**Background**

Radio base stations run on 24 V DC and keep a stand-by battery charged. Their operators need a plug-in power rectifier module that turns single-phase mains into that supply. Three modules share a 19 inch shelf, one as a spare. A technician must be able to replace a module while the shelf stays live.

**Goals**

- Deliver 2,500 W continuously at 24 V from 200 to 250 V, 50/60 Hz, and float-charge the battery at about 27 V.
- Give off no more than 280 W of heat at full load.
- Swap with one hand, without tools or loose cables. The release needs no more than 20 N.
- Earth makes first and breaks last. No power contact may part under load. The module cannot go in upside down.
- Moving parts that wear out can be changed at a bench without taking off the cover.
- Build 30,000 a year, at a middle price.

**Constraints**

- The bay is 125 mm wide and 42.5 mm high. Its side walls may be pierced to suit.
- The case is at most 420 mm deep. The grip stands out at most 40 mm and leaves the fingers 80 x 22 mm.
- Mass is at most 3.0 kg.
- The grip takes 100 N, push and pull. The module stays in its bay in a 5 g shock along its depth.
- Air enters from the aisle at up to 35 °C and leaves at the rear, no more than 20 K warmer.
- The shelf's plugs are fixed. Mains has three 2.4 mm contacts, 9.6 mm apart. The output plug takes two 8 mm power contacts, a precharge contact, two address, two CAN and one enable contact. How far each pin reaches is open.
- A 12 mm test finger reaches no moving part and no hazardous voltage.
- Safety follows IEC 62368-1.

The designer's answer:

## What the numbers ask for

The output is 2,500 / 24 = 104 A. I budget 2,750 W of input, so 250 W becomes heat. At 200 V the mains current is 2,750 / 200 = 13.8 A, and I size the input for 16 A. To carry 250 W at 20 K rise the air must flow at 250 / (1.2 x 1,005 x 20) = 10.4 l/s. With a mass of 2.7 kg, a 5 g shock pulls on the catch with 2.7 x 9.81 x 5 = 132 N; I use 135 N.

The bay's height governs the layout. A case 41.4 mm high leaves 38.6 mm between its insulating films.

## One layer of parts, two fans at the aisle

| Choice | Taken | Alternative | Why it loses |
|---|---|---|---|
| Board | one, nearly full length | two stacked | the boost chokes stand 33 mm high; half of 38.6 mm is 19 mm |
| Number of fans | two, 40 x 40 x 28 | three | 120 mm of fans fill the 120.1 mm between the walls, with no room for catch or lamps |
| Fan size | 40 mm | 60 mm | higher than the bay |
| Fan position | aisle end | connector end | the widest strip free of connectors is 22 mm |
| Output conductors | copper bars on edge | board tracks | 104 A at 5 A/mm² needs 21 mm²; four layers of 3 oz (0.42 mm in all) would need 50 mm of width |
| Catch | sprung bolt | screws | they need a tool |

The mains filter lies behind the mains connector. A steel shield, 34.2 mm high, parts most of it from the output side and carries the cover's two top screws. Boost stage, bulk capacitors, resonant bridge, transformer and rectifiers fill the rest.

## Sending the air through the fins

Three equal heat sinks, 102 mm long, carry the power devices. One stands in line with the second fan, 50 mm behind it. The other two stand along the side walls further back, where air would pass them by through the open middle. A film baffle 78 mm wide hangs across that middle and turns most of the air outward. It stops 4.9 mm above the board, so some air still reaches the chokes and transformer.

The hottest sink carries four rectifiers at 17 W, so 68 W. Its eight fins offer 8 x 2 x 14 x 102 = 22,800 mm². At an assumed 50 W/m²K that gives 68 / (0.0228 x 50) = 60 K above the passing air, or 95 to 110 °C, as the air warms from 35 to about 50 °C on its way. This is an estimate to be tested. The diodes' junctions run hotter still; that must be worked out against their limit before release.

The intake grille has 55 openings of 7.9 x 5 mm, about 2,160 mm² in all. Ribs on the front panel close the gaps beside the fans, so little air escapes through the cover's fan windows.

## 104 A without a cable

Copper bars 2 mm thick stand on edge and are soldered into plated slots. A 12 mm leg has 24 mm², so the bus bars run at 104.2 / 24 = 4.3 A/mm². The tap and cathode bars carry 116 A with ripple, which gives 4.8 A/mm². The output fuse's blades stand 1.25 mm from the bars' legs, so there the current crosses very little board copper. Between the transformer's ends and the rectifiers it crosses about 7 mm or more, and the heat in that copper is still to be worked out. The bus bars are screwed to the 8 mm power pins.

## Plugging in live

Pins of equal length could part while carrying 104 A, so I stagger the tips. Measured from the case's rear face:

| Contact | Tip, mm |
|---|---|
| Earth | 1.5 |
| +24 V, address | 3 |
| Precharge | 4 |
| Live, neutral | 5 |
| CAN | 9 and 11.7 |
| 0 V | 13 |
| Enable | 18 |

The converter is to run only while enable is made; the circuit for this isn't in the model yet. On the way out enable breaks 5 mm before 0 V and stops the converter. The two connectors differ in size and place, which prevents upside-down insertion.

## Letting go with one thumb

The grip is a fixed bail of 8 mm aluminium rod, with two screws. A pivoting lever would add a joint and gain little, since a hand can push 100 N directly.

Below one end of the bail a bolt slides sideways. It stands 2.5 mm out of the case and draws in 3 mm, to 0.5 mm inside the case's side. With the module pushed to the far side of the bay, 1.5 mm still engages. The base's steel wall backs the bolt, not the plastic panel. The bolt tilts on it against the face plate, so the wall carries 135 x 10.25 / 8.05 = 172 N; on 1 x 7.1 mm that is 24 MPa. The spring (0.7 mm wire, five working coils) has about 1.7 N/mm and is compressed by 3.7 to 6.7 mm, so it pushes with 6 to 11 N.

## Changing a fan at the bench

With its screws out, a fan lifts through the cover's window. Its header on the board sits 8.6 mm in from the window's edge and 31.8 mm down, where fingers can't work a plug. So a 60 mm extension lead stays on the header and lies folded behind the fan. The edge is √(8.6² + 31.8²) = 33 mm away, so the joint with the fan's own lead comes 27 mm out of the case.

The three bulk capacitors hold 810 µF at up to 450 V, and undrained they could shock the hand that reaches in. A 220 kΩ resistor stands beside each. Together, at 73.3 kΩ, they bring the charge down to 60 V in 0.00081 x 73,300 x ln(450 / 60) = 120 s, and take 3 x 450² / 220,000 = 2.8 W of the heat budget. With capacitors 20% and resistors 5% high and one resistor broken, it takes 120 x 1.2 x 1.05 x 1.5 = 227 s. The sticker behind the windows therefore asks for five minutes' wait before the fan's screws are turned.

## Keeping mains off the steel

Solder ends stand as little as 1.6 mm above the earthed floor, and one mains-side sink comes within 1.6 mm of a wall. A folded film lines the base and a flat one the cover. The bulk capacitors have 4 mm terminals, so a 1 mm spacer keeps them 1.1 mm off the film.

## Materials and processes at 30,000 a year

| Pieces | Material | Process | What it asks of the shape |
|---|---|---|---|
| Cover 0.8, base 1, face plate 1.2 mm | galvanised steel | progressive die | one thickness each, reliefs at corners, drawn collars for threads |
| Shield | steel DC01, tinned | progressive die | solder legs in the sheet's plane |
| Front panel | PC-ABS V0 | injection moulding | draft, 1.5 mm walls |
| Connector housings | PBT-GF30 V0 | moulded over the contacts | collars and elbows for the plastic to grip |
| Power pins | copper, silvered | headed, tapped | round, with one collar and a flat end |
| Small pins | brass, silver or gold plated | bent from wire | one diameter each |
| Bars | copper, tinned | blanked | flat |
| Heat sinks | aluminium 6063 | extruded, sawn, drilled | one section for all three |
| Handle | aluminium 5052 | bent from rod | wide bends |
| Latch | sintered steel | pressed | one outline, one level |
| Liners, baffle, spacers | PC film V0 | steel-rule die | simple outlines and folds |
| Thermal pads | filled silicone | steel-rule die | flat |
| Main board | FR4, four layers of 3 oz | etched, soldered | slots for flat legs |

Semiconductors, magnetics, capacitors, resistors, fuses, shunt, lamps, fans, their extension leads, springs and screws are bought or made to standard forms.

## Order of assembly

1. Clinch eight standoffs into the base and lay in the liner.
2. Screw the devices to the sinks over their pads. Screw the bus bars to the moulded output connector.
3. Fit the board with upright parts, sinks, connectors and shield; solder it and screw it into the base.
4. Join face plate, handle, latch, spring, panel and fans, and slide this front in. Plug the fans' leads into their extensions and fold these behind the fans.
5. Lower the cover with its film and baffle. Drive two top and ten side screws, then add the labels.

## Check against the brief

| Target | Verdict |
|---|---|
| 2,500 W at 24 V; float charge | to be tested. The model still lacks resonant and output capacitors, inrush limiter and control circuit, which must be chosen and placed first |
| Heat up to 280 W | to be tested; budget 250 W |
| Air rise up to 20 K | to be tested; an estimated 14 l/s gives 15 K |
| Bay 125 x 42.5 mm | met: 124 x 41.5 mm with labels, bolt drawn in |
| Case depth 420 mm, grip 40 mm | met: 376.2 and 36 mm |
| Finger room 80 x 22 mm | met: 24.8 mm deep over the screw heads; at 22 mm, where the bail's corners narrow it, still 82 mm wide |
| Mass 3.0 kg | not shown: 2.7 kg is an estimate, to be weighed with the missing parts in place |
| One hand, no tools or cables | met: the thumb's tab lies 6 mm below the bail, and every contact plugs in |
| Release up to 20 N | to be tested: the spring takes 11 N at the end of travel, but the thumb pushes in front of the plate, which tilts the bolt and adds friction |
| Contact order, keying | met by the pins' lengths and the connectors' shapes; that the converter stops before 0 V parts, 5 mm later, is to be tested |
| 100 N on the grip | to be tested. Rod: 100 x 102 / 4 / 50.3 = 51 MPa. Face plate beside a leg: 50 x 8.35 / 4.44 = 94 MPa, and twice that if one leg takes all. DX51D has no guaranteed yield strength, so the plate's steel must be ordered with one above 188 MPa |
| 5 g shock | bolt and wall hold, even with the module pushed aside: 135 x 10.75 / 8.05 / 7.1 = 25 MPa in the wall, against a tensile strength of at least 270 MPa; the board's mounting is to be tested |
| Moving parts changed, cover on | met by the sums above: a fan lifts through its window and brings its plug 27 mm out, and the bulk capacitors drain within the five minutes on the sticker. The model draws the fans' leads without extension and plug. That the folded lead keeps off the blades is to be tested |
| Test finger | to be tested: grille openings are at most 6.7 mm high and mains cavities 8.7 x 7.2 mm, so the full 12 mm enters neither, but the finger's tapered tip may reach live and neutral, 4 mm deep. It gets at them only with the module out of its bay, when they are off the mains; what charge the filter leaves on them is to be tested |
| IEC 62368-1 | to be tested, after the board's creepage distances are worked out |
| Middle price, 30,000 a year | processes chosen for that number; not costed, and quotes are needed before release |

The main weakness is a failed fan. The other one moves an estimated 7 l/s, which would mean a 30 K rise at full load, and more with what blows back through the stopped fan. The module must then cut its output, and the shelf's spare takes the rest. A third fan doesn't fit, so this stays open: the control must be added, and the buyer has yet to say whether such a cut is allowed.

design.py (build123d, millimetres) builds the pieces and their assembly, and ends with product, the parts list, where each made piece names the folder of its shop programs. Its other words: bodies: what moves as one, the first standing still; joins: how the copies of a body hold; joints: a tree, each at 0 in the pose drawn; stops: copies that meet at the end of a range; springs: their two ends; cables: drawn only; order: each copy with the way it comes from, and how far; show: about six seconds of the product at work; part_of: the larger machine; yearly: how many are made in a year; spec: the ratings, loads, sizes and flows of such a product; tools: tool points with their payload. Part 1 of 2:

FILE: design.py
"""Hot-swap telecom rectifier, 230 V AC to 24 V DC, 2500 W. The connector end is y = 0; the aisle end is +y."""
import itertools
import math

from build123d import *


# Case
W, H, L = 124, 41.4, 375
COVER_T, BASE_T, BEND_R = 0.8, 1, 1
COVER_FIT = 0.15  # a side, between skirt and wall
BASE_X, BASE_H = W / 2 - COVER_T - COVER_FIT, 39.5  # outside and top of the base's walls
WALL_X = BASE_X - BASE_T
SKIRT_Z = 20.5  # lower edge of the cover's skirts
CORNER_X, CORNER_Y = 59.8, 2.2  # bend relief at the rear corners
BASE_Y, BASE_CORNER_X = 1, 58  # rear edge of the floor
TAB_Z, TAB_L = (6, 19.7), 14  # the grille's side tabs
GRILLE_Z, GRILLE_R, SHOULDER_Z = 0.2, 2.5, 37.5
ROW_Z, ROW_H, BAR = 2.5, 6.7, 2
ROW_PITCH = ROW_H + BAR
VENTS = [  # left, right, lowest row, rows
    (-54.8, -20.8, 0, 2), (-0.8, 48.6, 0, 3), (-18.8, -2.8, 0, 1), (-18.8, -2.8, 1, 1),
    *[(50.6, 55.6, row, 1) for row in range(3)],
    *[(left, left + 26, row, 1) for left in (-56.8, -28.8) for row in (2, 3)], (-0.8, 25.2, 3, 1), (27.2, 57.2, 3, 1)]
VENT_R = 0.5
SLOT_W, SLOT_Z = 18, ROW_Z + 4 * ROW_PITCH  # five slots through the top bend
SLOT_X = [-1.2 + 22.6 * k for k in range(-2, 3)]
TOP_SCREWS = [(-18.7, 12), (-18.7, 81.4)]
DIMPLE_D, DIMPLE_H = 5, 0.8
SIDE_SCREWS = [(8, 13), (45, 31), (225, 31)]  # y, z; from the cover into the base
FACE_LOW, FACE_HIGH = (362, 8), (362, 31)  # into the face plate, below the skirt and through it
COVER_SCREWS = [*SIDE_SCREWS, FACE_HIGH]
M3, M3_CLEAR, M4, M4_CLEAR, COLLAR_H = 3, 3.2, 4, 4.3, 1.1
HEAD_D, TOP_HEAD_D, CASE_SCREW_L, SINK_HOLE = 4.6, 5, 5, 3.4  # small countersunk heads, which seat within the sheet
WASHER, BAR_WASHER = (7, M3_CLEAR, 0.6), (9, M4_CLEAR, 1)  # DIN 6796, pressed flat: outside, hole, thickness
FILM_T, FILM_Y, FILM_H, FILM_HOLE = 0.5, (3, 338), 40, 8  # insulating liners
TOP_FILM_W, TOP_FILM_Z = 120, H - COVER_T - FILM_T
BAFFLE_X, BAFFLE_Y, BAFFLE_Z, BAFFLE_FLANGE = 39, 182, 10.5, 12  # turns the air into the outer sinks' fins
LABEL_T, LABEL_R = 0.1, 1.5
RATING, STICKER, WARNING = (94, 74), (19, 23), (22, 25)
RATING_AT, STICKER_AT, WARNING_AT = (-1.4, 127), (-13.3, 300), (15, 310)

# Fans, to the 40 mm standard: holes 32 apart
FAN_X, FAN_Y = (-12.7, 33.8), 342
FAN_S, FAN_T, FAN_P, FAN_HOLE, FAN_FLANGE, FAN_BORE, FAN_HUB, FAN_STRUT = 40, 28, 32, 3.5, 3.5, 37.4, 22, 2.5
FAN_Z, FAN_PLAY = 21.1, 0.4
FAN_CORNERS = [(-1, -1), (-1, 1), (1, 1)], [(-1, 1), (1, -1)]  # a third screw holds the latch's box
FAN_SCREWS = [(x + side * FAN_P / 2, FAN_Z + up * FAN_P / 2) for x, corners in zip(FAN_X, FAN_CORNERS) for side, up in corners]

# Face plate, front panel, handle and latch
DRAFT, SLIGHT, WALL, FIT, PLAY = 1, 0.6, 1.5, 0.1, 0.2
PLATE_T, PLATE_Z, FLANGE_X, FLANGE_Y = 1.2, (GRILLE_Z, H - GRILLE_Z), WALL_X - FIT, 356
PANEL_Y, FACE_Y = FAN_Y + FAN_T, L + PLATE_T
FLANGES = [(1, 3, 39), (-1, 3, 12.5), (-1, 20.5, 39)]  # side, from z, to z; the bolt passes between the left two
CELL_W, CELL_H, CELL_X, CELL_COLUMNS, CELL_ROWS = 7.9, 5, -39.5, 11, 6  # the intake grille; x of its first column
PANEL_X, PANEL_Z, BOSS_D = 57.3, (BASE_T + FIT, H - COVER_T - FIT), 7.2
BOX_X = -35.5  # the latch's box ends here
INSIDE_R, RECESS_R, ROOT_R = WALL / 2, 0.9, 0.6  # between walls, at the recess's corners, at the ribs' roots
SEAL_T = 1.6  # ribs beside the fans, which shut the case off from the windows
HANDLE_D, HANDLE_X, HANDLE_Z, HANDLE_CLEAR, HANDLE_R = 8, 51, 30, 28, 18
HANDLE_TAP, HANDLE_DRILL, M4_CORE = 10, 12, 3.3
HANDLE_LEGS = [(-HANDLE_X, HANDLE_Z), (HANDLE_X, HANDLE_Z)]
BOLT_S, BOLT_X, THROW, RAMP = 7.1, (-64.5, -46), 3, 30
BOLT_Y, BOLT_Z = L - FIT - BOLT_S / 2, 16.5
LAND_W, LAND_H = 3, 0.4  # the bolt runs on this, clear of its channel's round corners
CHANNEL_Y, BOX_Z = L - BOLT_S - 2 * PLAY - LAND_H, [BOLT_Z + way * (BOLT_S / 2 + FIT + WALL) for way in (-1, 1)]
THUMB_X, THUMB_L = (-53, -48), 12
SPRING_D, SPRING_WIRE, SPRING_L, SPRING_FREE = 7, 0.7, BOX_X - BOLT_X[1], 14.2
LAMP_X, LAMP_Y, LAMP_D, LAMP_H, LAMP_HOLE = (-51.5, -46, -40.5), 370.5, 3, 3, 3.6

# Main board
BOARD_Z, BOARD_T, BOARD_X, BOARD_Y = 4, 1.6, 58.5, (2.5, 338)
DECK = BOARD_Z + BOARD_T
TONGUE_X, TONGUE_Y = (-55, -37), 374  # carries the lamps
POSTS = [(-7, 7.5), (54.5, 7.5),
         (-54, 102), (-4, 98.5), (45, 187), (-54, 222), (54, 333), (-54, 333)]
HEADER_Y = 333  # the fans' extension leads start here
POST_D, LEAD_L, LEAD_PLAY, SLOT_PLAY = 4.2, 2.8, 0.2, (0.5, 1.2)
SHIELD_X, SHIELD_Y, SHIELD_T, SHIELD_FLANGE = -13, (5.5, 88), 1, 11
SHIELD_H = H - COVER_T - DIMPLE_H - DECK
SHIELD_LEGS, SHIELD_LEG_W = (14, 47, 80), 2

MOUTH_Y, SHELL, FLOOR, LIP_Z = 1, 1.2, 2, 2.9
POTTING = 1.4  # the housings are moulded round the contacts' elbows and collars
DOWEL_D, DOWEL_X, DOWEL_Y = 2.5, (-10, 10), 12  # pegs, heat-staked under the board
STAKE_D, STAKE_H, STAKE_L = 4.2, 1.2, 4.2  # the head, and the length that makes it
AC_X, AC_W, AC_TOP, AC_DEPTH, AC_PITCH, AC_RIB = -37.4, 30.5, 15.2, 15, 9.6, 0.9
DC_X, DC_W, DC_TOP, DC_DEPTH, DC_R = 24.1, 48, 23.8, 22, 3.5
DC_GAP_Z, DC_GAP_L = (9.7, 20.3), 10  # open sides of the shroud
SHUT_OFF = 4  # their edges lean, for the mould shuts steel on steel along them
DC_KEYS = [(15.3, 22.3, 3), (34.4, 22.3, 3), (20.1, 7, 4.4)]  # x, z, diameter
CONTACTS = {  # diameter, height, tip to tail, bend radius, (x, y) of each tip
    "Mains pin": (2.4, 9.8, 19, 3.6, [(AC_X - AC_PITCH, 5), (AC_X, 5), (AC_X + AC_PITCH, 1.5)]),  # live, neutral, earth
    "Precharge pin": (3.6, 10, 23.5, 4, [(13.6, 4)]),
    "Sense pin": (1.6, 16, 29, 3, [(11, 3), (18.7, 3)]),  # read the slot's address
    "Signal pin": (1, 12.3, 17.5, 2, [(4.7, 9), (7.3, 11.7)]),  # CAN
    "Enable pin": (1, 12.3, 8, 2, [(18.7, 18)])}  # makes last and breaks first: no power contact parts under load
AC_CONTACTS, DC_CONTACTS = list(CONTACTS)[:1], list(CONTACTS)[1:]
TIP = 0.15  # a pin's chamfer, as a share of its diameter
POWER_D, POWER_Z, POWER_TIPS = 8, 13.3, [(40.9, 3), (28.5, 13)]  # +24 V makes first; 0 V after the precharge pin
POWER_L, POWER_COLLAR, POWER_NECK, POWER_TIP, POWER_BOSS = 22, (10, 1.5), 3, 0.5, (13, 25)
TANG_T, TANG_L, TANG_Y = 5, 11, POWER_L + POWER_COLLAR[1] + POWER_NECK  # the flat to which a bus bar is screwed
TANG_HOLE, TANG_SIDES = TANG_Y + 6, (1, -1)

# Heat sinks
SINK_L, SINK_W, SPINE, FIN, FIN_PITCH = 102, 18.5, 4.5, 1, 3.2
FIN_Z = [low + FIN_PITCH * k for low in (7.9, 22) for k in range(4)]  # the wider gap takes the screws' tips
RELIEF = (1.5, 2)  # keeps the foot away from the devices' pads
SEAT_Y, SEAT_Z = [24 * (k - 1.5) for k in range(4)], 20.25
FOOT_SCREWS = [(-10, -25), (-10, 25)]
PAD_T, PAD_L, PAD_H, DEVICE_T, LEAD_X, LUG_T = 0.3, 106, 30, 5, 2.4, 0.5

# Copper bars carry the output from transformer and rectifiers to the power pins
BUS_T, BUS_LEG = 2, 12
BARS = {  # from y, to y, height, legs (y, width), holes (y, z, diameter)
    "Bus bar": (-5.5, 21, 20, [(14, BUS_LEG)], [(0, POWER_Z - DECK, M4_CLEAR)]),
    "Tap bar": (-7, 46.5, 17, [(0, BUS_LEG), (39.5, BUS_LEG)], []),
    "Cathode bar": (-65.5, 48, 27, [(-58.5, BUS_LEG), *[(y, 4) for y in SEAT_Y]], [(y, SEAT_Z, 6) for y in SEAT_Y])}
SHUNT_W, SHUNT_H, SENSE_Y = 5.5, 8, -8.7
FUSE_Y, FUSE_BLADE = 11, (1.2, 10)
CAN_D, CAN_H, CAN_TERMINAL, SPACER_T, SPACER_HOLE = 30, 30, 4, 1, 3  # the spacer keeps the bulk capacitors' terminals off the liner


def on_deck(*places):
    return [Location((x, y, DECK), (0, 0, turn[0] if turn else 0)) for x, y, *turn in places]


def rounds(d, *points):
    """Leads or holes of one diameter."""
    return [(x, y, d) for x, y in points]


# What is soldered into the board
SINKS = on_deck((-40, 160), (19.5, 241, 180), (40, 130, 180))  # boost stage, resonant bridge, output rectifiers
SEATS = [sink * Location((PAD_T + spreader + LEAD_X, y, 0)) for sink, spreader in zip(SINKS, (0, 0, BUS_T)) for y in SEAT_Y]
SENSED = {"Limit thermistor": (3, 4), "Thermistor": (11,)}  # the seats whose screws hold a sensor's lug
TO247 = rounds(1.3, *[(0, 5.45 * k) for k in (-1, 0, 1)])
BAR_PLACES = {
    "Bus bar": on_deck(*[(x + side * (TANG_T + BUS_T) / 2, y + TANG_HOLE) for (x, y), side in zip(POWER_TIPS, TANG_SIDES)]),
    "Tap bar": on_deck((12.5, 59.5)),
    "Cathode bar": on_deck((SINKS[2].position.X - PAD_T - BUS_T / 2, SINKS[2].position.Y))}
PARTS = {  # leads, round (x, y, diameter) or flat (x, y, thickness, width); places
    "Bridge rectifier": (rounds(1.3, *[(0, y) for y in (-12.5, -2.5, 5, 12.5)]), SEATS[:1]),
    "Power MOSFET": (TO247, SEATS[1:3] + SEATS[4:8]),
    "Boost diode": (TO247, SEATS[3:4]),
    "Output rectifier": (TO247, SEATS[8:]),
    **{name: (rounds(0.5, (5, -1.27), (5, 1.27)), [SEATS[k] for k in seats]) for name, seats in SENSED.items()},
    "Y capacitor": (rounds(0.8, (0, -5), (0, 5)), on_deck((-55.5, 21), (-32, 34, 90), (-55.5, 84), (-17.3, 67), (-55.5, 234), (-3, 311))),
    "Mains fuse": (rounds(1, (0, -12.5), (0, 12.5)), on_deck((-53, 47))),
    "Filter choke": (rounds(1.7, *itertools.product((-11.25, 11.25), (-5, 5))), on_deck((-34, 66), (-34, 98))),
    "Boost choke": (rounds(1.7, (-9, 0), (9, 0)), on_deck((-20.5, 126, 90), (-20.5, 161, 90))),
    "Bulk capacitor": (rounds(1.7, (-5, 0), (5, 0)), on_deck((-12, 224), (-12, 256), (-12, 288))),
    "Bleed resistor": (rounds(0.8, (0, -9), (0, 9)), on_deck((-33, 224), (-33, 256), (-33, 288))),  # drain the bulk capacitors
    "Resonant choke": (rounds(1.7, (8, 9), (-8, -9)), on_deck((1, 167))),
    "Transformer": (rounds(1.7, (-17, 8), (-17, -8)) + [(x, y, BUS_T, BUS_LEG) for x, y in ((17, -11), (6, -30), (17, 11))], on_deck((10, 129))),
    "Shunt": ([(-SHUNT_W / 2, 0, BUS_T, BUS_LEG), *rounds(1, (-SHUNT_W / 2, SENSE_Y), (SHUNT_W / 2, SENSE_Y)), (SHUNT_W / 2, 0, BUS_T, BUS_LEG)],
              on_deck((18.75, 59.5))),
    "Output fuse": ([(0, y, *FUSE_BLADE) for y in (-FUSE_Y, FUSE_Y)], on_deck((41.55, 60.5))),
    **{f"{colour} LED": (rounds(0.6, (-1.27, 0), (1.27, 0)), on_deck((x, LAMP_Y))) for colour, x in zip(("Green", "Yellow", "Red"), LAMP_X)},
    **{name: (rounds(d, (0, reach)), on_deck(*tips)) for name, (d, _, reach, _, tips) in CONTACTS.items()},
    **{name: ([(0, y, BUS_T, w) for y, w in legs], BAR_PLACES[name]) for name, (_, _, _, legs, _) in BARS.items()},
    "Shield": ([(0, y, SHIELD_T, SHIELD_LEG_W) for y in SHIELD_LEGS], on_deck((SHIELD_X, 0)))}
PLACES = {name: places for name, (_, places) in PARTS.items()}
POWER_PLACES = [Location((*tip, POWER_Z), (-90, 0, 0)) for tip in POWER_TIPS]
FOOT_PLACES = [sink * Location((x, y, -BOARD_T), (180, 0, 0)) for sink in SINKS for x, y in FOOT_SCREWS]
SCREW_HOLES = POSTS + [(place.position.X, place.position.Y) for place in FOOT_PLACES]
DOWEL_HOLES = [(x + side, DOWEL_Y) for x in (AC_X, DC_X) for side in DOWEL_X]
BOARD_OUTLINE = [(-BOARD_X, BOARD_Y[0]), (BOARD_X, BOARD_Y[0]), (BOARD_X, BOARD_Y[1]), (TONGUE_X[1], BOARD_Y[1]),
                 (TONGUE_X[1], TONGUE_Y), (TONGUE_X[0], TONGUE_Y), (TONGUE_X[0], BOARD_Y[1]), (-BOARD_X, BOARD_Y[1])]

UP, DOWN = (Align.CENTER, Align.CENTER, Align.MIN), (Align.CENTER, Align.CENTER, Align.MAX)
FORWARD, BACK = (0, 1, 0), (0, -1, 0)


def across(y):
    """The upright plane at y; its sketch is drawn in x and z."""
    return Plane.XZ.offset(-y)


def field(u0, u1, v0, v1, r=0, mode=Mode.ADD):
    with Locations(((u0 + u1) / 2, (v0 + v1) / 2)):
        RectangleRounded(u1 - u0, v1 - v0, r, mode=mode) if r else Rectangle(u1 - u0, v1 - v0, mode=mode)


def rounded(corners):
    """A face from corners (x, y) or (x, y, radius)."""
    with BuildSketch() as sketch:
        Polygon(*[c[:2] for c in corners], align=None)
        for x, y, r in (c for c in corners if len(c) == 3):
            fillet(sketch.vertices().sort_by_distance((x, y, 0))[0], r)
    return sketch.sketch


def folded(points, t, r=BEND_R):
    """The section of a sheet of thickness t, bent along its middle line."""
    with BuildSketch() as section:
        with BuildLine():
            FilletPolyline(*points, radius=r + t / 2)
        trace(line_width=t)
    return section.sketch


def side_seats(x, screws):
    """The screws' places on both walls, z pointing outward."""
    return [Location((side * x, y, z), (0, side * 90, 0)) for side in (-1, 1) for y, z in screws]


def lead_holes(name, place):
    """The plated holes (x, y, diameter) and slots (x, y, width, length) for one copy."""
    return [(at.X, at.Y, *([size[0] + LEAD_PLAY] if len(size) == 1 else [s + play for s, play in zip(size, SLOT_PLAY)]))
            for x, y, *size in PARTS[name][0] for at in [(place * Location((x, y))).position]]


def tapped_collar(t):
    """An extruded M3 hole, from a sheet's outer face inward."""
    Cylinder((M3 + t) / 2, t + COLLAR_H, align=DOWN)
    Cylinder(M3 / 2, t + COLLAR_H, align=DOWN, mode=Mode.SUBTRACT)


def vent_fields():
    return [(x0, x1, ROW_Z + row * ROW_PITCH, ROW_Z + (row + rows) * ROW_PITCH - BAR) for x0, x1, row, rows in VENTS]


def fan_windows():
    return [(x - FAN_S / 2 - FAN_PLAY, x + FAN_S / 2 + FAN_PLAY, FAN_Y - FAN_PLAY, PANEL_Y + FAN_PLAY) for x in FAN_X]


def make_cover():
    t, bend = COVER_T, BEND_R + COVER_T
    x, z = (W - t) / 2, H - t / 2
    half = [(W / 2, GRILLE_Z, GRILLE_R), (W / 2, TAB_Z[0] - t), (CORNER_X, TAB_Z[0] - t), (CORNER_X, SKIRT_Z),
            (W / 2, SKIRT_Z), (W / 2, SHOULDER_Z), (CORNER_X, H - bend)]
    with BuildPart() as cover:
        with BuildSketch(across(CORNER_Y)):  # top and skirts
            add(folded([(-x, SKIRT_Z), (-x, z), (x, z), (x, SKIRT_Z)], t))
        extrude(amount=L - CORNER_Y, dir=FORWARD)
        with BuildSketch(Plane.YZ):  # rear bend
            add(folded([(t / 2, SHOULDER_Z), (t / 2, z), (CORNER_Y, z)], t))
        extrude(amount=CORNER_X, both=True)
        with BuildSketch(across(0)):  # grille
            add(rounded(half + [(-c[0], *c[1:]) for c in half[::-1]]))
        extrude(amount=t, dir=FORWARD)
        with BuildSketch(Plane.XY.offset(TAB_Z[0])):  # side tabs
            add(folded([(-x, TAB_L), (-x, t / 2), (x, t / 2), (x, TAB_L)], t))
        extrude(amount=TAB_Z[1] - TAB_Z[0], dir=(0, 0, 1))
        with BuildSketch(across(0)):
            for vent in vent_fields():
                field(*vent, VENT_R)
            for slot in SLOT_X:
                field(slot - SLOT_W / 2, slot + SLOT_W / 2, SLOT_Z, H + t, VENT_R)
        extrude(amount=bend, dir=FORWARD, mode=Mode.SUBTRACT)
        with BuildSketch(Plane.XY.offset(H)):
            for window in fan_windows():
                field(*window, VENT_R)
        extrude(amount=-t, mode=Mode.SUBTRACT)
        with Locations(*[(*at, H) for at in TOP_SCREWS]):  # dimples
            with Locations((0, 0, -t)):
                Cone(DIMPLE_D / 2, DIMPLE_D / 2 + DIMPLE_H, DIMPLE_H, align=DOWN)
            Cone(DIMPLE_D / 2, DIMPLE_D / 2 + DIMPLE_H, DIMPLE_H, align=DOWN, mode=Mode.SUBTRACT)
            Hole(SINK_HOLE / 2, DIMPLE_H + t)
        with Locations(*side_seats(W / 2, COVER_SCREWS)):
            CounterSinkHole(SINK_HOLE / 2, HEAD_D / 2, t, 90)
    return cover.part


def bolt_notch():
    """The wall's steel, not the panel, backs the bolt."""
    return BOLT_Y - BOLT_S / 2 - FIT, L, BOLT_Z - BOLT_S / 2 - PLAY, BOLT_Z + BOLT_S / 2 + PLAY


def make_base():
    t = BASE_T
    x = BASE_X - t / 2
    with BuildPart() as base:
        with BuildSketch(across(CORNER_Y)):
            add(folded([(-x, BASE_H), (-x, t / 2), (x, t / 2), (x, BASE_H)], t))
        extrude(amount=L - CORNER_Y, dir=FORWARD)
        with BuildSketch():
            field(-BASE_CORNER_X, BASE_CORNER_X, BASE_Y, CORNER_Y)
        extrude(amount=t)
        with Locations(*[(*at, t) for at in POSTS]):
            Hole(POST_D / 2, t)
        with Locations(*side_seats(BASE_X, SIDE_SCREWS)):
            tapped_collar(t)
        with Locations(*side_seats(BASE_X, [FACE_HIGH])):
            Hole(SINK_HOLE / 2, t)
        with Locations(*side_seats(BASE_X, [FACE_LOW])):
            CounterSinkHole(SINK_HOLE / 2, HEAD_D / 2, t, 90)
        with BuildSketch(Plane.YZ):
            field(*bolt_notch())
        extrude(amount=-BASE_X, mode=Mode.SUBTRACT)
    return base.part


def make_shield():
    """Screens the mains filter from the output side, and carries the two top screws."""
    t = SHIELD_T
    with BuildPart() as shield:
        with BuildSketch(across(SHIELD_Y[0])):
            add(folded([(0, 0), (0, SHIELD_H - t / 2), (-SHIELD_FLANGE, SHIELD_H - t / 2)], t))
        extrude(amount=SHIELD_Y[1] - SHIELD_Y[0], dir=FORWARD)
        with Locations(*[(0, y, 0) for y in SHIELD_LEGS]):
            Box(t, SHIELD_LEG_W, LEAD_L, align=DOWN)
        with Locations(*[(x - SHIELD_X, y, SHIELD_H) for x, y in TOP_SCREWS]):
            tapped_collar(t)
    return shield.part

def make_bottom_liner():
    x, z = WALL_X - FILM_T / 2, BASE_T + FILM_T / 2
    with BuildPart() as liner:
        with BuildSketch(across(FILM_Y[0])):
            add(folded([(-x, FILM_H), (-x, z), (x, z), (x, FILM_H)], FILM_T))
        extrude(amount=FILM_Y[1] - FILM_Y[0], dir=FORWARD)
        with Locations(*[(*at, BASE_T + FILM_T) for at in POSTS]):
            Hole(POST_D / 2 + PLAY, FILM_T)
        with Locations(*side_seats(WALL_X, SIDE_SCREWS)):
            Hole(POST_D / 2 + PLAY, FILM_T)
    return liner.part


def make_top_liner():
    with BuildPart() as liner:
        with BuildSketch():
            field(-TOP_FILM_W / 2, TOP_FILM_W / 2, *FILM_Y, LABEL_R)
            with Locations(*TOP_SCREWS):
                Circle(FILM_HOLE / 2, mode=Mode.SUBTRACT)
        extrude(amount=FILM_T)
    return liner.part

def make_air_baffle():
    z = TOP_FILM_Z - FILM_T / 2
    with BuildPart() as baffle:
        with BuildSketch(Plane.YZ):
            add(folded([(BAFFLE_Y, BAFFLE_Z), (BAFFLE_Y, z), (BAFFLE_Y + BAFFLE_FLANGE, z)], FILM_T))
        extrude(amount=BAFFLE_X, both=True)
    return baffle.part


def label_outline(w, l):
    return [(x * w / 2, y * l / 2, LABEL_R) for x, y in ((-1, -1), (1, -1), (1, 1), (-1, 1))]


WARNING_OUTLINE = [(WARNING[0] / 2, 0, LABEL_R), (-WARNING[0] / 2, 0, LABEL_R), (0, -WARNING[1], LABEL_R)]


def make_label(outline):
    with BuildPart() as label:
        extrude(rounded(outline), amount=LABEL_T, dir=(0, 0, 1))
    return label.part


def grille_cells():
    """The intake's cells by column and row; none lies over bolt or lamps, or where a screw passes."""
    cells = {}
    for i, j in itertools.product(range(CELL_COLUMNS), range(CELL_ROWS)):
        x, z = CELL_X + i * (CELL_W + PLATE_T), H / 2 + (j - (CELL_ROWS - 1) / 2) * (CELL_H + PLATE_T)
        web = min(max(abs(x - u) - CELL_W / 2, abs(z - v) - CELL_H / 2) for u, v in FAN_SCREWS + HANDLE_LEGS) - M4_CLEAR / 2
        if web > PLATE_T and (x > BOX_X or z > BOLT_Z + BOLT_S):
            cells[i, j] = x - CELL_W / 2, x + CELL_W / 2, z - CELL_H / 2, z + CELL_H / 2
    return cells


THUMB_SLOT = THUMB_X[0], THUMB_X[1] + THROW, BOLT_Z - BOLT_S / 2 - VENT_R, BOLT_Z + BOLT_S / 2 + VENT_R  # its ends stop the bolt
PLATE_HOLES = rounds(M4_CLEAR, *FAN_SCREWS, *HANDLE_LEGS) + rounds(LAMP_HOLE, *[(x, DECK + LAMP_H) for x in LAMP_X])


def make_face_plate():
    """Closes the screen at the aisle end, guards the fans, and leads the handle's force into the case."""
    t = PLATE_T
    x, y, flat = FLANGE_X - t / 2, FACE_Y - t / 2, FLANGE_X - 2 * t
    with BuildPart() as plate:
        with BuildSketch(across(L)):
            field(-flat, flat, *PLATE_Z, VENT_R)
            for window in (*grille_cells().values(), THUMB_SLOT):
                field(*window, VENT_R, Mode.SUBTRACT)
            for *at, d in PLATE_HOLES:
                with Locations(tuple(at)):
                    Circle(d / 2, mode=Mode.SUBTRACT)
        extrude(amount=t, dir=FORWARD)
        for side, low, high in FLANGES:
            with BuildSketch(Plane.XY.offset(low)):
                add(folded([(side * (flat - t), y), (side * x, y), (side * x, FLANGE_Y)], t, t))
            extrude(amount=high - low, dir=(0, 0, 1))
        with Locations(*side_seats(FLANGE_X, [FACE_LOW, FACE_HIGH])):
            tapped_collar(t)
    return plate.part


def bolt_channel():
    """Room for bolt and spring; the face plate is its lid."""
    half = BOLT_S / 2 + FIT
    with BuildPart() as channel:
        with BuildSketch(across(CHANNEL_Y)):
            field(-W / 2, BOX_X, BOLT_Z - half, BOLT_Z + half)
        extrude(amount=L - CHANNEL_Y, dir=FORWARD, taper=-SLIGHT)
        fillet(channel.edges() - channel.edges().group_by(Axis.Y)[-1], INSIDE_R)
        with BuildSketch(across(CHANNEL_Y)):
            field(-W / 2, BOX_X, BOLT_Z - LAND_W / 2, BOLT_Z + LAND_W / 2)
        extrude(amount=LAND_H, dir=FORWARD, mode=Mode.SUBTRACT)
    return channel.part


def intake_recess():
    """Runs round the latch's box and the screws' bosses."""
    side, top = PANEL_X - WALL, PANEL_Z[1] - WALL
    with BuildPart() as recess:
        with BuildSketch(across(L)) as outline:
            field(BOX_X + WALL, side, PANEL_Z[0] + WALL, top)
            field(-side, 0, BOX_Z[1], top)
            with Locations(*FAN_SCREWS):
                Circle(BOSS_D / 2, mode=Mode.SUBTRACT)
            fillet(outline.vertices(), RECESS_R)
        extrude(amount=L - PANEL_Y - WALL, dir=BACK, taper=DRAFT)
        fillet(recess.faces().sort_by(Axis.Y)[0].edges(), INSIDE_R)
    return recess.part


def make_front_panel():
    """Lies behind the face plate: it ducts the intake to the fans and guides the bolt."""
    depth, side = L - PANEL_Y, PANEL_X - WALL
    z0, z1 = PANEL_Z
    with BuildPart() as panel:
        with BuildSketch(across(PANEL_Y)):
            field(-PANEL_X, PANEL_X, z0, z1, 1)
        extrude(amount=depth, dir=FORWARD, taper=DRAFT)
        with BuildSketch(across(PANEL_Y)):  # the back of the bolt's channel
            field(-PANEL_X, BOX_X + WALL, *BOX_Z)
        extrude(amount=PANEL_Y - CHANNEL_Y + WALL, dir=BACK, taper=SLIGHT)
        crest, root = panel.edges(Select.LAST).filter_by(Axis.X).group_by(Axis.Y)
        fillet(crest, INSIDE_R + WALL)
        fillet(root.sort_by(Axis.Z)[-1], INSIDE_R)
        with BuildSketch(across(PANEL_Y)):  # sealing ribs
            with Locations(*[(x, (z0 + z1) / 2) for x in FAN_X]), GridLocations(FAN_S + 2 * PLAY + SEAL_T, 0, 2, 1):
                Rectangle(SEAL_T, z1 - z0)
        extrude(amount=FAN_T, dir=BACK, taper=SLIGHT)
        for reach, r in ((PLAY + SEAL_T, ROOT_R), (PLAY, PLAY)):  # the ribs' roots; a fan's flange leaves little room on its side
            upright = panel.edges().filter_by(Axis.Z).filter_by_position(Axis.Y, PANEL_Y - FIT, PANEL_Y + FIT)
            fillet([root for root in upright for x in FAN_X if abs(abs(root.center().X - x) - FAN_S / 2 - reach) < FIT], r)
        add(intake_recess(), mode=Mode.SUBTRACT)
        with BuildSketch(across(PANEL_Y)):  # the lamps come through here
            field(-side, BOX_X, z0 + SHELL, BOX_Z[0], INSIDE_R)
        extrude(amount=depth, dir=FORWARD, taper=-SLIGHT, mode=Mode.SUBTRACT)
        with BuildSketch(across(PANEL_Y)):  # the fans' mouths
            with Locations(*[(x, FAN_Z) for x in FAN_X]):
                Circle(FAN_BORE / 2)
            field(-side, side, z0 + WALL + PLAY, z1 - WALL - PLAY, mode=Mode.INTERSECT)
        extrude(amount=WALL + INSIDE_R, dir=FORWARD, mode=Mode.SUBTRACT)
        with BuildSketch(across(L)):
            with Locations(*FAN_SCREWS):
                Circle(M4_CLEAR / 2)
        extrude(amount=depth, dir=BACK, taper=DRAFT, mode=Mode.SUBTRACT)
        add(bolt_channel(), mode=Mode.SUBTRACT)
    return panel.part


def make_handle():
    reach = HANDLE_CLEAR + HANDLE_D / 2
    with BuildPart() as handle:
        with BuildLine():
            FilletPolyline((-HANDLE_X, 0), (-HANDLE_X, reach), (HANDLE_X, reach), (HANDLE_X, 0), radius=HANDLE_R)
        with BuildSketch(across(0)):
            with Locations((-HANDLE_X, 0)):
                Circle(HANDLE_D / 2)
        sweep()
        with Locations(*[Location((x, 0, 0), (90, 0, 0)) for x, _ in HANDLE_LEGS]):
            CounterBoreHole(M4_CORE / 2, M4 / 2, HANDLE_TAP, HANDLE_DRILL)
    return handle.part


def make_latch():
    """A sliding bolt. The bay's wall pushes its ramp in, a thumb its tab; the tab is at its stop only when the bolt is home."""
    (nose, tail), (left, right) = BOLT_X, THUMB_X
    y, end = BOLT_S / 2, FACE_Y + THUMB_L - BOLT_Y
    with BuildPart() as latch:
        extrude(rounded([(nose + THROW, -y), (tail, -y, 0.3), (tail, y, 0.3), (right, y, PLAY), (right, end, 2), (left, end, 2), (left, y, PLAY),
                         (nose, y, 0.3), (nose, -y + THROW / math.tan(math.radians(RAMP)), 1)]), amount=BOLT_S / 2, both=True)
    return latch.part


def make_tube(d, hole, length):
    """A coil spring, spring washer or standoff, to its outline."""
    with BuildPart() as tube:
        Cylinder(d / 2, length, align=UP)
        Hole(hole / 2)
    return tube.part


def shroud(x, width, top, depth):
    """The outside of a connector, whose lip hangs over the board's edge and takes the mating force."""
    with BuildPart() as body:
        with BuildSketch(across(MOUTH_Y)):
            field(x - width / 2, x + width / 2, LIP_Z, top, 1)
        extrude(amount=BOARD_Y[0] - MOUTH_Y, dir=FORWARD)
        with BuildSketch(across(BOARD_Y[0])):
            field(x - width / 2, x + width / 2, DECK, top, 1)
        extrude(amount=MOUTH_Y + depth + FLOOR - BOARD_Y[0], dir=FORWARD, taper=DRAFT)
    return body.part


def dowels(x, staked):
    r = DOWEL_D / 2 - FIT
    with Locations(*[(x + side, DOWEL_Y, BOARD_Z) for side in DOWEL_X]):
        Cone(r, r + FIT / 2, BOARD_T + SHELL / 2, align=UP)
        Cylinder(STAKE_D / 2, STAKE_H, align=DOWN) if staked else Cone(r - FIT / 2, r, STAKE_L, align=DOWN)


def elbow_ribs(names, back):
    """Ribs behind a housing, each round one contact's elbow and down to the board."""
    for d, z, reach, _, tips in map(CONTACTS.get, names):
        half = d / 2 + POTTING
        for x, y in tips:
            with BuildSketch(across(back)) as rib:
                field(x - half, x + half, DECK, z + half, VENT_R)
            extrude(rib.sketch, amount=y + reach + half - back, dir=FORWARD, taper=SLIGHT)


def ac_inserts():
    return [place * make_contact(name) for name in AC_CONTACTS for place in PLACES[name]]


def dc_inserts():
    return [place * make_contact(name) for name in DC_CONTACTS for place in PLACES[name]] + [place * make_power_pin(False) for place in POWER_PLACES]


def make_ac_housing(staked=True):
    half = (AC_PITCH - AC_RIB) / 2
    with BuildPart() as housing:
        add(shroud(AC_X, AC_W, AC_TOP, AC_DEPTH))
        with BuildSketch(across(MOUTH_Y)):
            for x, _ in CONTACTS["Mains pin"][-1]:
                field(x - half, x + half, DECK + SHELL, AC_TOP - SHELL, VENT_R)
        extrude(amount=AC_DEPTH, dir=FORWARD, taper=DRAFT, mode=Mode.SUBTRACT)
        elbow_ribs(AC_CONTACTS, MOUTH_Y + AC_DEPTH + FLOOR)
        add(ac_inserts(), mode=Mode.SUBTRACT)
        dowels(AC_X, staked)
    return housing.part


def dc_gaps():
    """The wedge that opens both sides of the shroud."""
    half = DC_W / 2 + 2 * SHELL
    with BuildPart() as gaps:
        with BuildSketch(across(MOUTH_Y)):
            field(DC_X - half, DC_X + half, *DC_GAP_Z)
        extrude(amount=DC_GAP_L, dir=FORWARD, taper=SHUT_OFF)
    return gaps.part


def make_dc_housing(staked=True):
    back, half = MOUTH_Y + DC_DEPTH + FLOOR, DC_W / 2 - SHELL
    outside = shroud(DC_X, DC_W, DC_TOP, DC_DEPTH)
    with BuildPart() as housing:
        add(outside)
        with BuildSketch(across(MOUTH_Y)):
            field(DC_X - half, DC_X + half, DECK + SHELL, DC_TOP - SHELL, DC_R)
        extrude(amount=DC_DEPTH, dir=FORWARD, taper=DRAFT, mode=Mode.SUBTRACT)
        add(dc_gaps(), mode=Mode.SUBTRACT)
        for x, z, d in DC_KEYS:  # ribs that key the shelf's plug
            with Locations(Location((x, MOUTH_Y, z), (-90, 0, 0))):
                Cone(d / 2, d / 2 + DC_DEPTH * math.tan(math.radians(SLIGHT)), DC_DEPTH, align=UP)
        add(outside, mode=Mode.INTERSECT)
        for x, y in POWER_TIPS:  # bosses that hold the power pins by their collars
            with BuildSketch(across(back)):
                with Locations((x, POWER_Z)):
                    Circle(POWER_BOSS[0] / 2)
            extrude(amount=y + POWER_BOSS[1] - back, dir=FORWARD, taper=SLIGHT)
        elbow_ribs(DC_CONTACTS, back)
        add(dc_inserts(), mode=Mode.SUBTRACT)
        dowels(DC_X, staked)
    return housing.part


def make_contact(name):
    """A right-angle pin; its tip lies over the origin, which is on the board."""
    d, z, reach, r, _ = CONTACTS[name]
    with BuildPart() as pin:
        with BuildLine(Plane.YZ):
            FilletPolyline((0, z - DECK), (reach, z - DECK), (reach, -LEAD_L), radius=r)
        with BuildSketch(across(0)):
            with Locations((0, z - DECK)):
                Circle(d / 2)
        sweep()
        chamfer(pin.faces().filter_by(GeomType.PLANE).edges(), d * TIP)
    return pin.part


def power_pin_profile():
    r, (collar, high) = POWER_D / 2, POWER_COLLAR
    end = TANG_Y + TANG_L
    return [(0, 0), (r - POWER_TIP, 0), (r, POWER_TIP), (r, POWER_L), (collar / 2, POWER_L), (collar / 2, POWER_L + high), (r, POWER_L + high), (r, end), (0, end)]


def make_power_pin(tapped=True):
    with BuildPart() as pin:
        with BuildSketch(Plane.XZ):
            Polygon(*power_pin_profile(), align=None)
        revolve(axis=Axis.Z)
        with Locations(*[(side * (TANG_T + POWER_D) / 2, 0, TANG_Y) for side in (-1, 1)]):
            Box(POWER_D, POWER_D, TANG_L, align=UP, mode=Mode.SUBTRACT)
        if tapped:
            with Locations(Location((TANG_T / 2, 0, TANG_HOLE), (0, 90, 0))):
                Hole(M4 / 2, TANG_T)
    return pin.part


def bar_outline(name):
    start, end, high, legs, _ = BARS[name]
    feet = [corner for y, w in legs for a, b in [(y - w / 2, y + w / 2)] for corner in ((a, 0), (a, -LEAD_L, 1), (b, -LEAD_L, 1), (b, 0))]
    return [(start, 0, 0.5), *feet, (end, 0, 0.5), (end, high, 3), (start, high, 3)]


def make_bar(name):
    with BuildPart() as bar:
        with BuildSketch(Plane.YZ):
            add(rounded(bar_outline(name)))
            for y, z, d in BARS[name][-1]:
                with Locations((y, z)):
                    Circle(d / 2, mode=Mode.SUBTRACT)
        extrude(amount=BUS_T / 2, both=True)
    return bar.part


def sink_section():
    """A comb: the devices lie on x = 0, the fins point to -x, the foot stands on the board."""
    with BuildSketch() as section:
        field(-SPINE, 0, 0, FIN_Z[-1] + FIN)
        field(-SINK_W, 0, 0, SPINE)
        for z in FIN_Z:
            field(-SINK_W, 0, z, z + FIN)
        field(-RELIEF[0], 0, 0, RELIEF[1], mode=Mode.SUBTRACT)
        fillet(section.vertices(), 0.4)
    return section.sketch


def make_heat_sink():
    with BuildPart() as sink:
        with BuildSketch(Plane.XZ):
            add(sink_section())
        extrude(amount=SINK_L / 2, both=True)
        with Locations(*[Location((0, y, SEAT_Z), (0, 90, 0)) for y in SEAT_Y], *[Location((*at, 0), (180, 0, 0)) for at in FOOT_SCREWS]):
            Hole(M3 / 2, SPINE)
    return sink.part


def make_thermal_pad():
    with BuildPart() as pad:
        with BuildSketch(Plane.YZ):
            field(-PAD_L / 2, PAD_L / 2, 0, PAD_H, LABEL_R)
            with Locations(*[(y, SEAT_Z) for y in SEAT_Y]):
                Circle(M3_CLEAR / 2, mode=Mode.SUBTRACT)
        extrude(amount=PAD_T)
    return pad.part


def make_capacitor_spacer():
    with BuildPart() as spacer:
        with BuildSketch():
            Circle(CAN_D / 2)
            with Locations(*[(x, y) for x, y, _ in PARTS["Bulk capacitor"][0]]):
                Circle(SPACER_HOLE / 2, mode=Mode.SUBTRACT)
        extrude(amount=SPACER_T)
    return spacer.part


def board_face():
    return rounded([(*corner, 1) for corner in BOARD_OUTLINE])


def make_main_board():
    with BuildPart() as board:
        with BuildSketch():
            add(board_face())
            with Locations(*SCREW_HOLES):
                Circle(M3_CLEAR / 2, mode=Mode.SUBTRACT)
            with Locations(*DOWEL_HOLES):
                Circle(DOWEL_D / 2, mode=Mode.SUBTRACT)
            for x, y, w, *slot in (hole for name in PARTS for place in PLACES[name] for hole in lead_holes(name, place)):
                with Locations((x, y)):
                    SlotOverall(*slot, w, rotation=90, mode=Mode.SUBTRACT) if slot else Circle(w / 2, mode=Mode.SUBTRACT)
        extrude(amount=BOARD_T)
    return board.part


# Bought parts, to their outlines


def leads(name, up=0, down=LEAD_L):
    for x, y, w, *flat in PARTS[name][0]:
        with Locations((x, y, -down)):
            Box(w, *flat, down + up, align=UP) if flat else Cylinder(w / 2, down + up, align=UP)


def make_device(name, width=16, below=14.8, above=6.2):
    """A TO-247 package, or a single-in-line bridge."""
    with BuildPart() as device:
        with BuildSketch(Plane.YZ.offset(-LEAD_X)):
            field(-width / 2, width / 2, SEAT_Z - below, SEAT_Z + above)
            with Locations((0, SEAT_Z)):
                Circle(1.75, mode=Mode.SUBTRACT)
        extrude(amount=DEVICE_T)
        leads(name, SEAT_Z - below)
    return device.part


def make_sensor():
    """A thermistor potted in a ring lug, which lies on a device's face."""
    face = DEVICE_T - LEAD_X
    with BuildPart() as sensor:
        with BuildSketch(Plane.YZ.offset(face)):
            with Locations((0, SEAT_Z)):
                Circle(WASHER[0] / 2)
                Rectangle(4, 7, align=(Align.CENTER, Align.MAX))
                Circle(M3_CLEAR / 2, mode=Mode.SUBTRACT)
        extrude(amount=LUG_T)
        with Locations((face, 0, SEAT_Z - 6)):
            Box(3.5, 4, 7, align=(Align.MIN, Align.CENTER, Align.MAX))
        leads("Thermistor", SEAT_Z - 12)
    return sensor.part


def make_shunt():
    with BuildPart() as shunt:
        with BuildSketch(across(SENSE_Y - 0.7)):
            add(folded([(-SHUNT_W / 2, 0), (-SHUNT_W / 2, SHUNT_H), (SHUNT_W / 2, SHUNT_H), (SHUNT_W / 2, 0)], BUS_T))
        extrude(amount=BUS_LEG / 2 - SENSE_Y + 0.7, dir=FORWARD)
        leads("Shunt")
    return shunt.part


def make_output_fuse():
    thick, wide = FUSE_BLADE
    with BuildPart() as fuse:
        Box(10, 7, 16, align=UP)
        Box(thick, 2 * FUSE_Y + wide, wide, align=UP)
        leads("Output fuse")
    return fuse.part


def make_ring_choke(name, d, thick):
    with BuildPart() as choke:
        with Locations(Location((0, 0, d / 2 + 1), (90, 0, 0))):
            Cylinder(d / 2, thick)
            Cylinder(d / 6, thick, mode=Mode.SUBTRACT)
        fillet(choke.edges().filter_by(GeomType.CIRCLE), thick / 4)
        Box(d - 2, thick, 2, align=UP)
        leads(name)
    return choke.part

def make_core_winding(name, w, l, h):
    """A winding in a PQ ferrite core, on its pin board."""
    with BuildPart() as part:
        Box(w, l, 2, align=UP)
        Box(0.65 * w, l, h, align=UP)
        with Locations((0, 0, h / 2 + 1)):
            Cylinder(w / 2 - 1, 0.6 * h)
        for x, y, thick, wide in (lead for lead in PARTS[name][0] if lead[1] < -l / 2):  # the centre tap's strap
            with Locations((x, y - wide / 2, 0)):
                Box(thick, -y, wide, align=(Align.CENTER, Align.MIN, Align.MIN))
        leads(name)
    return part.part


def make_bulk_capacitor():
    with BuildPart() as can:
        Cylinder(CAN_D / 2, CAN_H, align=UP)
        fillet(can.edges().filter_by(GeomType.CIRCLE), 1)
        leads("Bulk capacitor", down=CAN_TERMINAL)
    return can.part


def make_y_capacitor(d=13, thick=4.5):
    with BuildPart() as disc:
        with Locations(Location((0, 0, d / 2 + 2), (0, 90, 0))):
            Cylinder(d / 2, thick)
        fillet(disc.edges().filter_by(GeomType.CIRCLE), 1.8)
        leads("Y capacitor", d / 2 + 2)
    return disc.part


def make_axial(name, d, length):
    """A fuse or resistor with a lead at each end."""
    _, y, lead = PARTS[name][0][1]
    with BuildPart() as part:
        with Locations(Location((0, 0, d / 2 + 1), (90, 0, 0))):
            Cylinder(d / 2, length)
            Cylinder(lead / 2 - FIT, 2 * y)
        leads(name, d / 2 + 1 + lead / 2)
    return part.part

def make_led():
    with BuildPart() as led:
        Box(4.6, 6, LAMP_H + 2.3, align=UP)
        with Locations(Location((0, 0, LAMP_H), (-90, 0, 0))):
            Cylinder(LAMP_D / 2, FACE_Y - LAMP_Y, align=UP)
        fillet(led.faces().sort_by(Axis.Y)[-1].edges(), LAMP_D / 2 - FIT)
        leads("Green LED")
    return led.part


def make_fan_frame():
    with BuildPart() as frame:
        with BuildSketch(Plane.XY, Plane.XY.offset(FAN_T - FAN_FLANGE)):
            RectangleRounded(FAN_S, FAN_S, 3)
            with GridLocations(FAN_P, FAN_P, 2, 2):
                Circle(FAN_HOLE / 2, mode=Mode.SUBTRACT)
        extrude(amount=FAN_FLANGE)
        Cylinder(FAN_S / 2 - 0.2, FAN_T, align=UP)
        Hole(FAN_BORE / 2)
        Cylinder(FAN_HUB / 2, FAN_STRUT, align=UP)
        with PolarLocations((FAN_BORE + FAN_HUB) / 4, 3):
            Box((FAN_BORE - FAN_HUB) / 2 + 1, 2, FAN_STRUT, align=UP)
    return frame.part


def make_fan_rotor():
    low, high, tip = FAN_STRUT + 0.4, FAN_T - 2, FAN_BORE / 2 - 0.6
    with BuildPart() as blade:
        for r, lean in ((FAN_HUB / 2 - 3, 60), (tip + 1, 38)):
            with BuildSketch(Plane.YZ.offset(r)):
                with Locations((0, high - 7)):
                    Rectangle(11 / math.sin(math.radians(lean)), 0.9, rotation=lean)
        loft()
        Cylinder(tip, high, align=UP, mode=Mode.INTERSECT)
    with BuildPart() as rotor:
        with Locations((0, 0, low)):
            Cylinder(FAN_HUB / 2, high - low, align=UP)
        fillet(rotor.edges().group_by(Axis.Z)[-1], 1)
        with PolarLocations(0, 5):
            add(blade.part)
    return rotor.part


def cross_recess(size, deep):
    for turn in (0, 90):
        with BuildSketch(Plane.XZ.rotated((0, 0, turn))) as wing:
            Polygon((-size / 2, 0), (-0.4, -deep), (0.4, -deep), (size / 2, 0), align=None)
        extrude(wing.sketch, amount=0.35, both=True, mode=Mode.SUBTRACT)


def make_countersunk_screw(head):
    with BuildPart() as screw:
        Cone(M3 / 2, head / 2, (head - M3) / 2, align=DOWN)
        Cylinder(M3 / 2, CASE_SCREW_L, align=DOWN)
        cross_recess(2.8, 1.4)
    return screw.part


def make_pan_screw(size, length, d, k):
    with BuildPart() as screw:
        Cylinder(d / 2, k, align=DOWN)
        fillet(screw.edges().group_by(Axis.Z)[-1], k / 2)
        Cylinder(size / 2, k + length, align=DOWN)
        cross_recess(3.2, 1.6)
    return Part() + screw.part.translate((0, 0, k))


if __name__ == "__main__":
    fans = [Location((x, FAN_Y, FAN_Z), (-90, 0, 0)) for x in FAN_X]
    frame, rotor, sink, pad, led = make_fan_frame(), make_fan_rotor(), make_heat_sink(), make_thermal_pad(), make_led()
    case_screw, top_screw = make_countersunk_screw(HEAD_D), make_countersunk_screw(TOP_HEAD_D)
    board_screw, device_screw, sink_screw = make_pan_screw(M3, 6, 5.6, 2.4), make_pan_screw(M3, 12, 5.6, 2.4), make_pan_screw(M3, 6, 6, 0.8)
    bar_screw, handle_screw, fan_screw = make_pan_screw(M4, 8, 8, 3.1), make_pan_screw(M4, 10, 8, 3.1), make_pan_screw(3.9, 13, 7.4, 3.2)
    standoff, washer, bar_washer = make_tube(POST_D, M3, BOARD_Z), make_tube(*WASHER), make_tube(*BAR_WASHER)
    power_pin, can = make_power_pin(), make_bulk_capacitor()
    case_seats = sorted(side_seats(W / 2, COVER_SCREWS) + side_seats(BASE_X, [FACE_LOW]), key=lambda seat: seat.position.X > 0)
    board_seats, lugs = on_deck(*POSTS), sum(SENSED.values(), ())
    device_seats = [seat * Location((DEVICE_T - LEAD_X + LUG_T * (k in lugs), 0, SEAT_Z), (0, 90, 0)) for k, seat in enumerate(SEATS)]
    bar_seats = [place * Location((side * BUS_T / 2, 0, POWER_Z - DECK), (0, side * 90, 0)) for place, side in zip(PLACES["Bus bar"], TANG_SIDES)]

    def fitted(name, make, *sizes):
        piece = make(*sizes)
        return [place * piece for place in PLACES[name]]

    assembly = Compound(children=[
        Location() * make_base(),  # Base-1
        Location() * make_cover(),  # Cover-1
        Location() * make_bottom_liner(),  # Bottom liner-1
        Location((0, 0, TOP_FILM_Z)) * make_top_liner(),  # Top liner-1
        Location() * make_air_baffle(),  # Air baffle-1
        Location((*RATING_AT, H)) * make_label(label_outline(*RATING)),  # Rating label-1
        Location((*STICKER_AT, H)) * make_label(label_outline(*STICKER)),  # Sticker-1
        Location((*WARNING_AT, H)) * make_label(WARNING_OUTLINE),  # Warning label-1
        *[Location((*at, H)) * top_screw for at in TOP_SCREWS],  # Top screw
        *[place * case_screw for place in case_seats],  # Case screw
        *[Location(at) * standoff for at in POSTS],  # Standoff
        Location((0, 0, BOARD_Z)) * make_main_board(),  # Main board-1
        *[place * washer for place in board_seats + device_seats],  # Spring washer
        *[place * Location((0, 0, WASHER[2])) * board_screw for place in board_seats],  # Board screw
        *fitted("Shield", make_shield),  # Shield
        Location() * make_ac_housing(),  # AC housing-1
        Location() * make_dc_housing(),  # DC housing-1
        *fitted("Mains pin", make_contact, "Mains pin"),  # Mains pin
        *fitted("Precharge pin", make_contact, "Precharge pin"),  # Precharge pin
        *fitted("Sense pin", make_contact, "Sense pin"),  # Sense pin
        *fitted("Signal pin", make_contact, "Signal pin"),  # Signal pin
        *fitted("Enable pin", make_contact, "Enable pin"),  # Enable pin
        *[place * power_pin for place in POWER_PLACES],  # Power pin
        *fitted("Bus bar", make_bar, "Bus bar"),  # Bus bar
        *fitted("Tap bar", make_bar, "Tap bar"),  # Tap bar
        *fitted("Cathode bar", make_bar, "Cathode bar"),  # Cathode bar
        *[place * bar_washer for place in bar_seats],  # Bar washer
        *[place * Location((0, 0, BAR_WASHER[2])) * bar_screw for place in bar_seats],  # Bar screw
        *[place * sink for place in SINKS],  # Heat sink
        *[place * pad for place in SINKS],  # Thermal pad
        *[place * sink_screw for place in FOOT_PLACES],  # Sink screw
        *[place * Location((0, 0, WASHER[2])) * device_screw for place in device_seats],  # Device screw
        *fitted("Bridge rectifier", make_device, "Bridge rectifier", 30, 11, 9),  # Bridge rectifier
        *fitted("Power MOSFET", make_device, "Power MOSFET"),  # Power MOSFET
        *fitted("Boost diode", make_device, "Boost diode"),  # Boost diode
        *fitted("Output rectifier", make_device, "Output rectifier"),  # Output rectifier
        *fitted("Limit thermistor", make_sensor),  # Limit thermistor
        *fitted("Thermistor", make_sensor),  # Thermistor
        *fitted("Y capacitor", make_y_capacitor),  # Y capacitor
        *fitted("Mains fuse", make_axial, "Mains fuse", 5.5, 21),  # Mains fuse
        *fitted("Bleed resistor", make_axial, "Bleed resistor", 4, 12),  # Bleed resistor
        *fitted("Filter choke", make_ring_choke, "Filter choke", 28, 15),  # Filter choke
        *fitted("Boost choke", make_ring_choke, "Boost choke", 32, 17),  # Boost choke
        *[place * make_capacitor_spacer() for place in PLACES["Bulk capacitor"]],  # Capacitor spacer
        *[place * Location((0, 0, SPACER_T)) * can for place in PLACES["Bulk capacitor"]],  # Bulk capacitor
        *fitted("Resonant choke", make_core_winding, "Resonant choke", 23, 26, 24),  # Resonant choke
        *fitted("Transformer", make_core_winding, "Transformer", 42, 44, 32),  # Transformer
        *fitted("Shunt", make_shunt),  # Shunt
        *fitted("Output fuse", make_output_fuse),  # Output fuse
        PLACES["Green LED"][0] * led,  # Green LED-1
        PLACES["Yellow LED"][0] * led,  # Yellow LED-1
        PLACES["Red LED"][0] * led,  # Red LED-1
        Location() * make_face_plate(),  # Face plate-1
        Location() * make_front_panel(),  # Front panel-1
        *[place * frame for place in fans],  # Fan frame
        *[place * rotor for place in fans],  # Fan rotor
        *[Location((x, FACE_Y, z), (-90, 0, 0)) * fan_screw for x, z in FAN_SCREWS],  # Fan screw
        Location((0, FACE_Y, HANDLE_Z)) * make_handle(),  # Handle-1
        *[Location((x, L, z), (90, 0, 0)) * handle_screw for x, z in HANDLE_LEGS],  # Handle screw
        Location((0, BOLT_Y, BOLT_Z)) * make_latch(),  # Latch-1
        Location((BOLT_X[1], BOLT_Y, BOLT_Z), (0, 90, 0)) * make_tube(SPRING_D, SPRING_D - 2 * SPRING_WIRE, SPRING_L),  # Latch spring-1
    ])


def copies(name, first=1, last=None):
    return [f"{name}-{k}" for k in range(first, (last or len(PLACES[name])) + 1)]


def made(name, material, finish, **more):
    return {name: {"folder": name.lower().replace(" ", "_"), "material": material, "finish": finish, **more}}


def unit(name, bought, material, finish, grams, **more):
    return {name: {"bought": bought, "material": material, "finish": finish, "grams": grams, **more}}


def m3_screw(name, kind, start, length):
    return unit(name, f"{kind}, cross recess, locking patch", "zinc steel", "zinc steel", 0.3,
                threads=[{"male": True, "d": M3, "pitch": 0.5, "from": [0, 0, -start], "to": [0, 0, -length]}])


def put(names, way=(0, 0, 1), travel=45):
    return {"put": names, "from": list(way), "travel": travel}


def sink_group(k, *layers):
    way = (1 if k == 1 else -1, 0, 0)
    washers = copies("Spring washer", len(POSTS) + 4 * k - 3, len(POSTS) + 4 * k)
    return {"group": f"sink {k}", "steps": [{"put": [f"Heat sink-{k}"]}, *[put(layer, way, 10) for layer in ([f"Thermal pad-{k}"], *layers, washers)],
                                            put(copies("Device screw", 4 * k - 3, 4 * k), way, 15)]}


FAN = "axial fan 40 x 40 x 28, ball bearing, PWM, 12 V 11 W 28 CFM 800 Pa"
STEEL, WOUND = "galvanised steel DX51D", "ferrite and copper"
DC_PINS = copies("Power pin", 1, 2) + [copy for name in DC_CONTACTS for copy in copies(name)]
HEAVY = "Filter choke", "Boost choke", "Resonant choke", "Transformer"
UPRIGHT = [copy for name in ("Y capacitor", "Mains fuse", "Bleed resistor", "Bulk capacitor", *HEAVY, "Tap bar", "Shunt", "Output fuse", "Green LED", "Yellow LED", "Red LED")
           for copy in copies(name)]
SPACERS = copies("Capacitor spacer", 1, 3)

product = {
    "name": "Telecom rectifier module 24 V 2500 W",
    "yearly": 30000,
    "part_of": "telecom DC power shelf",
    "pieces": {
        **made("Cover", STEEL, "zinc steel"),
        **made("Base", STEEL, "zinc steel"),
        **made("Face plate", STEEL, "zinc steel"),
        **made("Shield", "steel DC01", "tin"),
        **made("Bottom liner", "PC V0", "light grey plastic", flexible=True),
        **made("Top liner", "PC V0", "light grey plastic", flexible=True),
        **made("Air baffle", "PC V0", "light grey plastic", flexible=True),
        **made("Capacitor spacer", "PC V0", "light grey plastic"),
        **made("Rating label", "PET", "#f3e9e6 plastic"),
        **made("Sticker", "PET", "#dfe3dc plastic"),  # asks for five minutes' wait before a fan comes out
        **made("Warning label", "PET", "#f2c53d plastic"),
        **made("Front panel", "PC-ABS V0", "grey plastic"),
        **made("Handle", "aluminium 5052-H32", "aluminium"),
        **made("Latch", "sintered steel", "blackened steel"),
        **made("Latch spring", "stainless steel 304", "stainless steel"),
        **made("AC housing", "PBT-GF30 V0", "black plastic", set=True),
        **made("DC housing", "PBT-GF30 V0", "black plastic", set=True),
        **made("Mains pin", "brass C260", "silver"),
        **made("Precharge pin", "brass C260", "silver"),
        **made("Sense pin", "brass C260", "gold"),
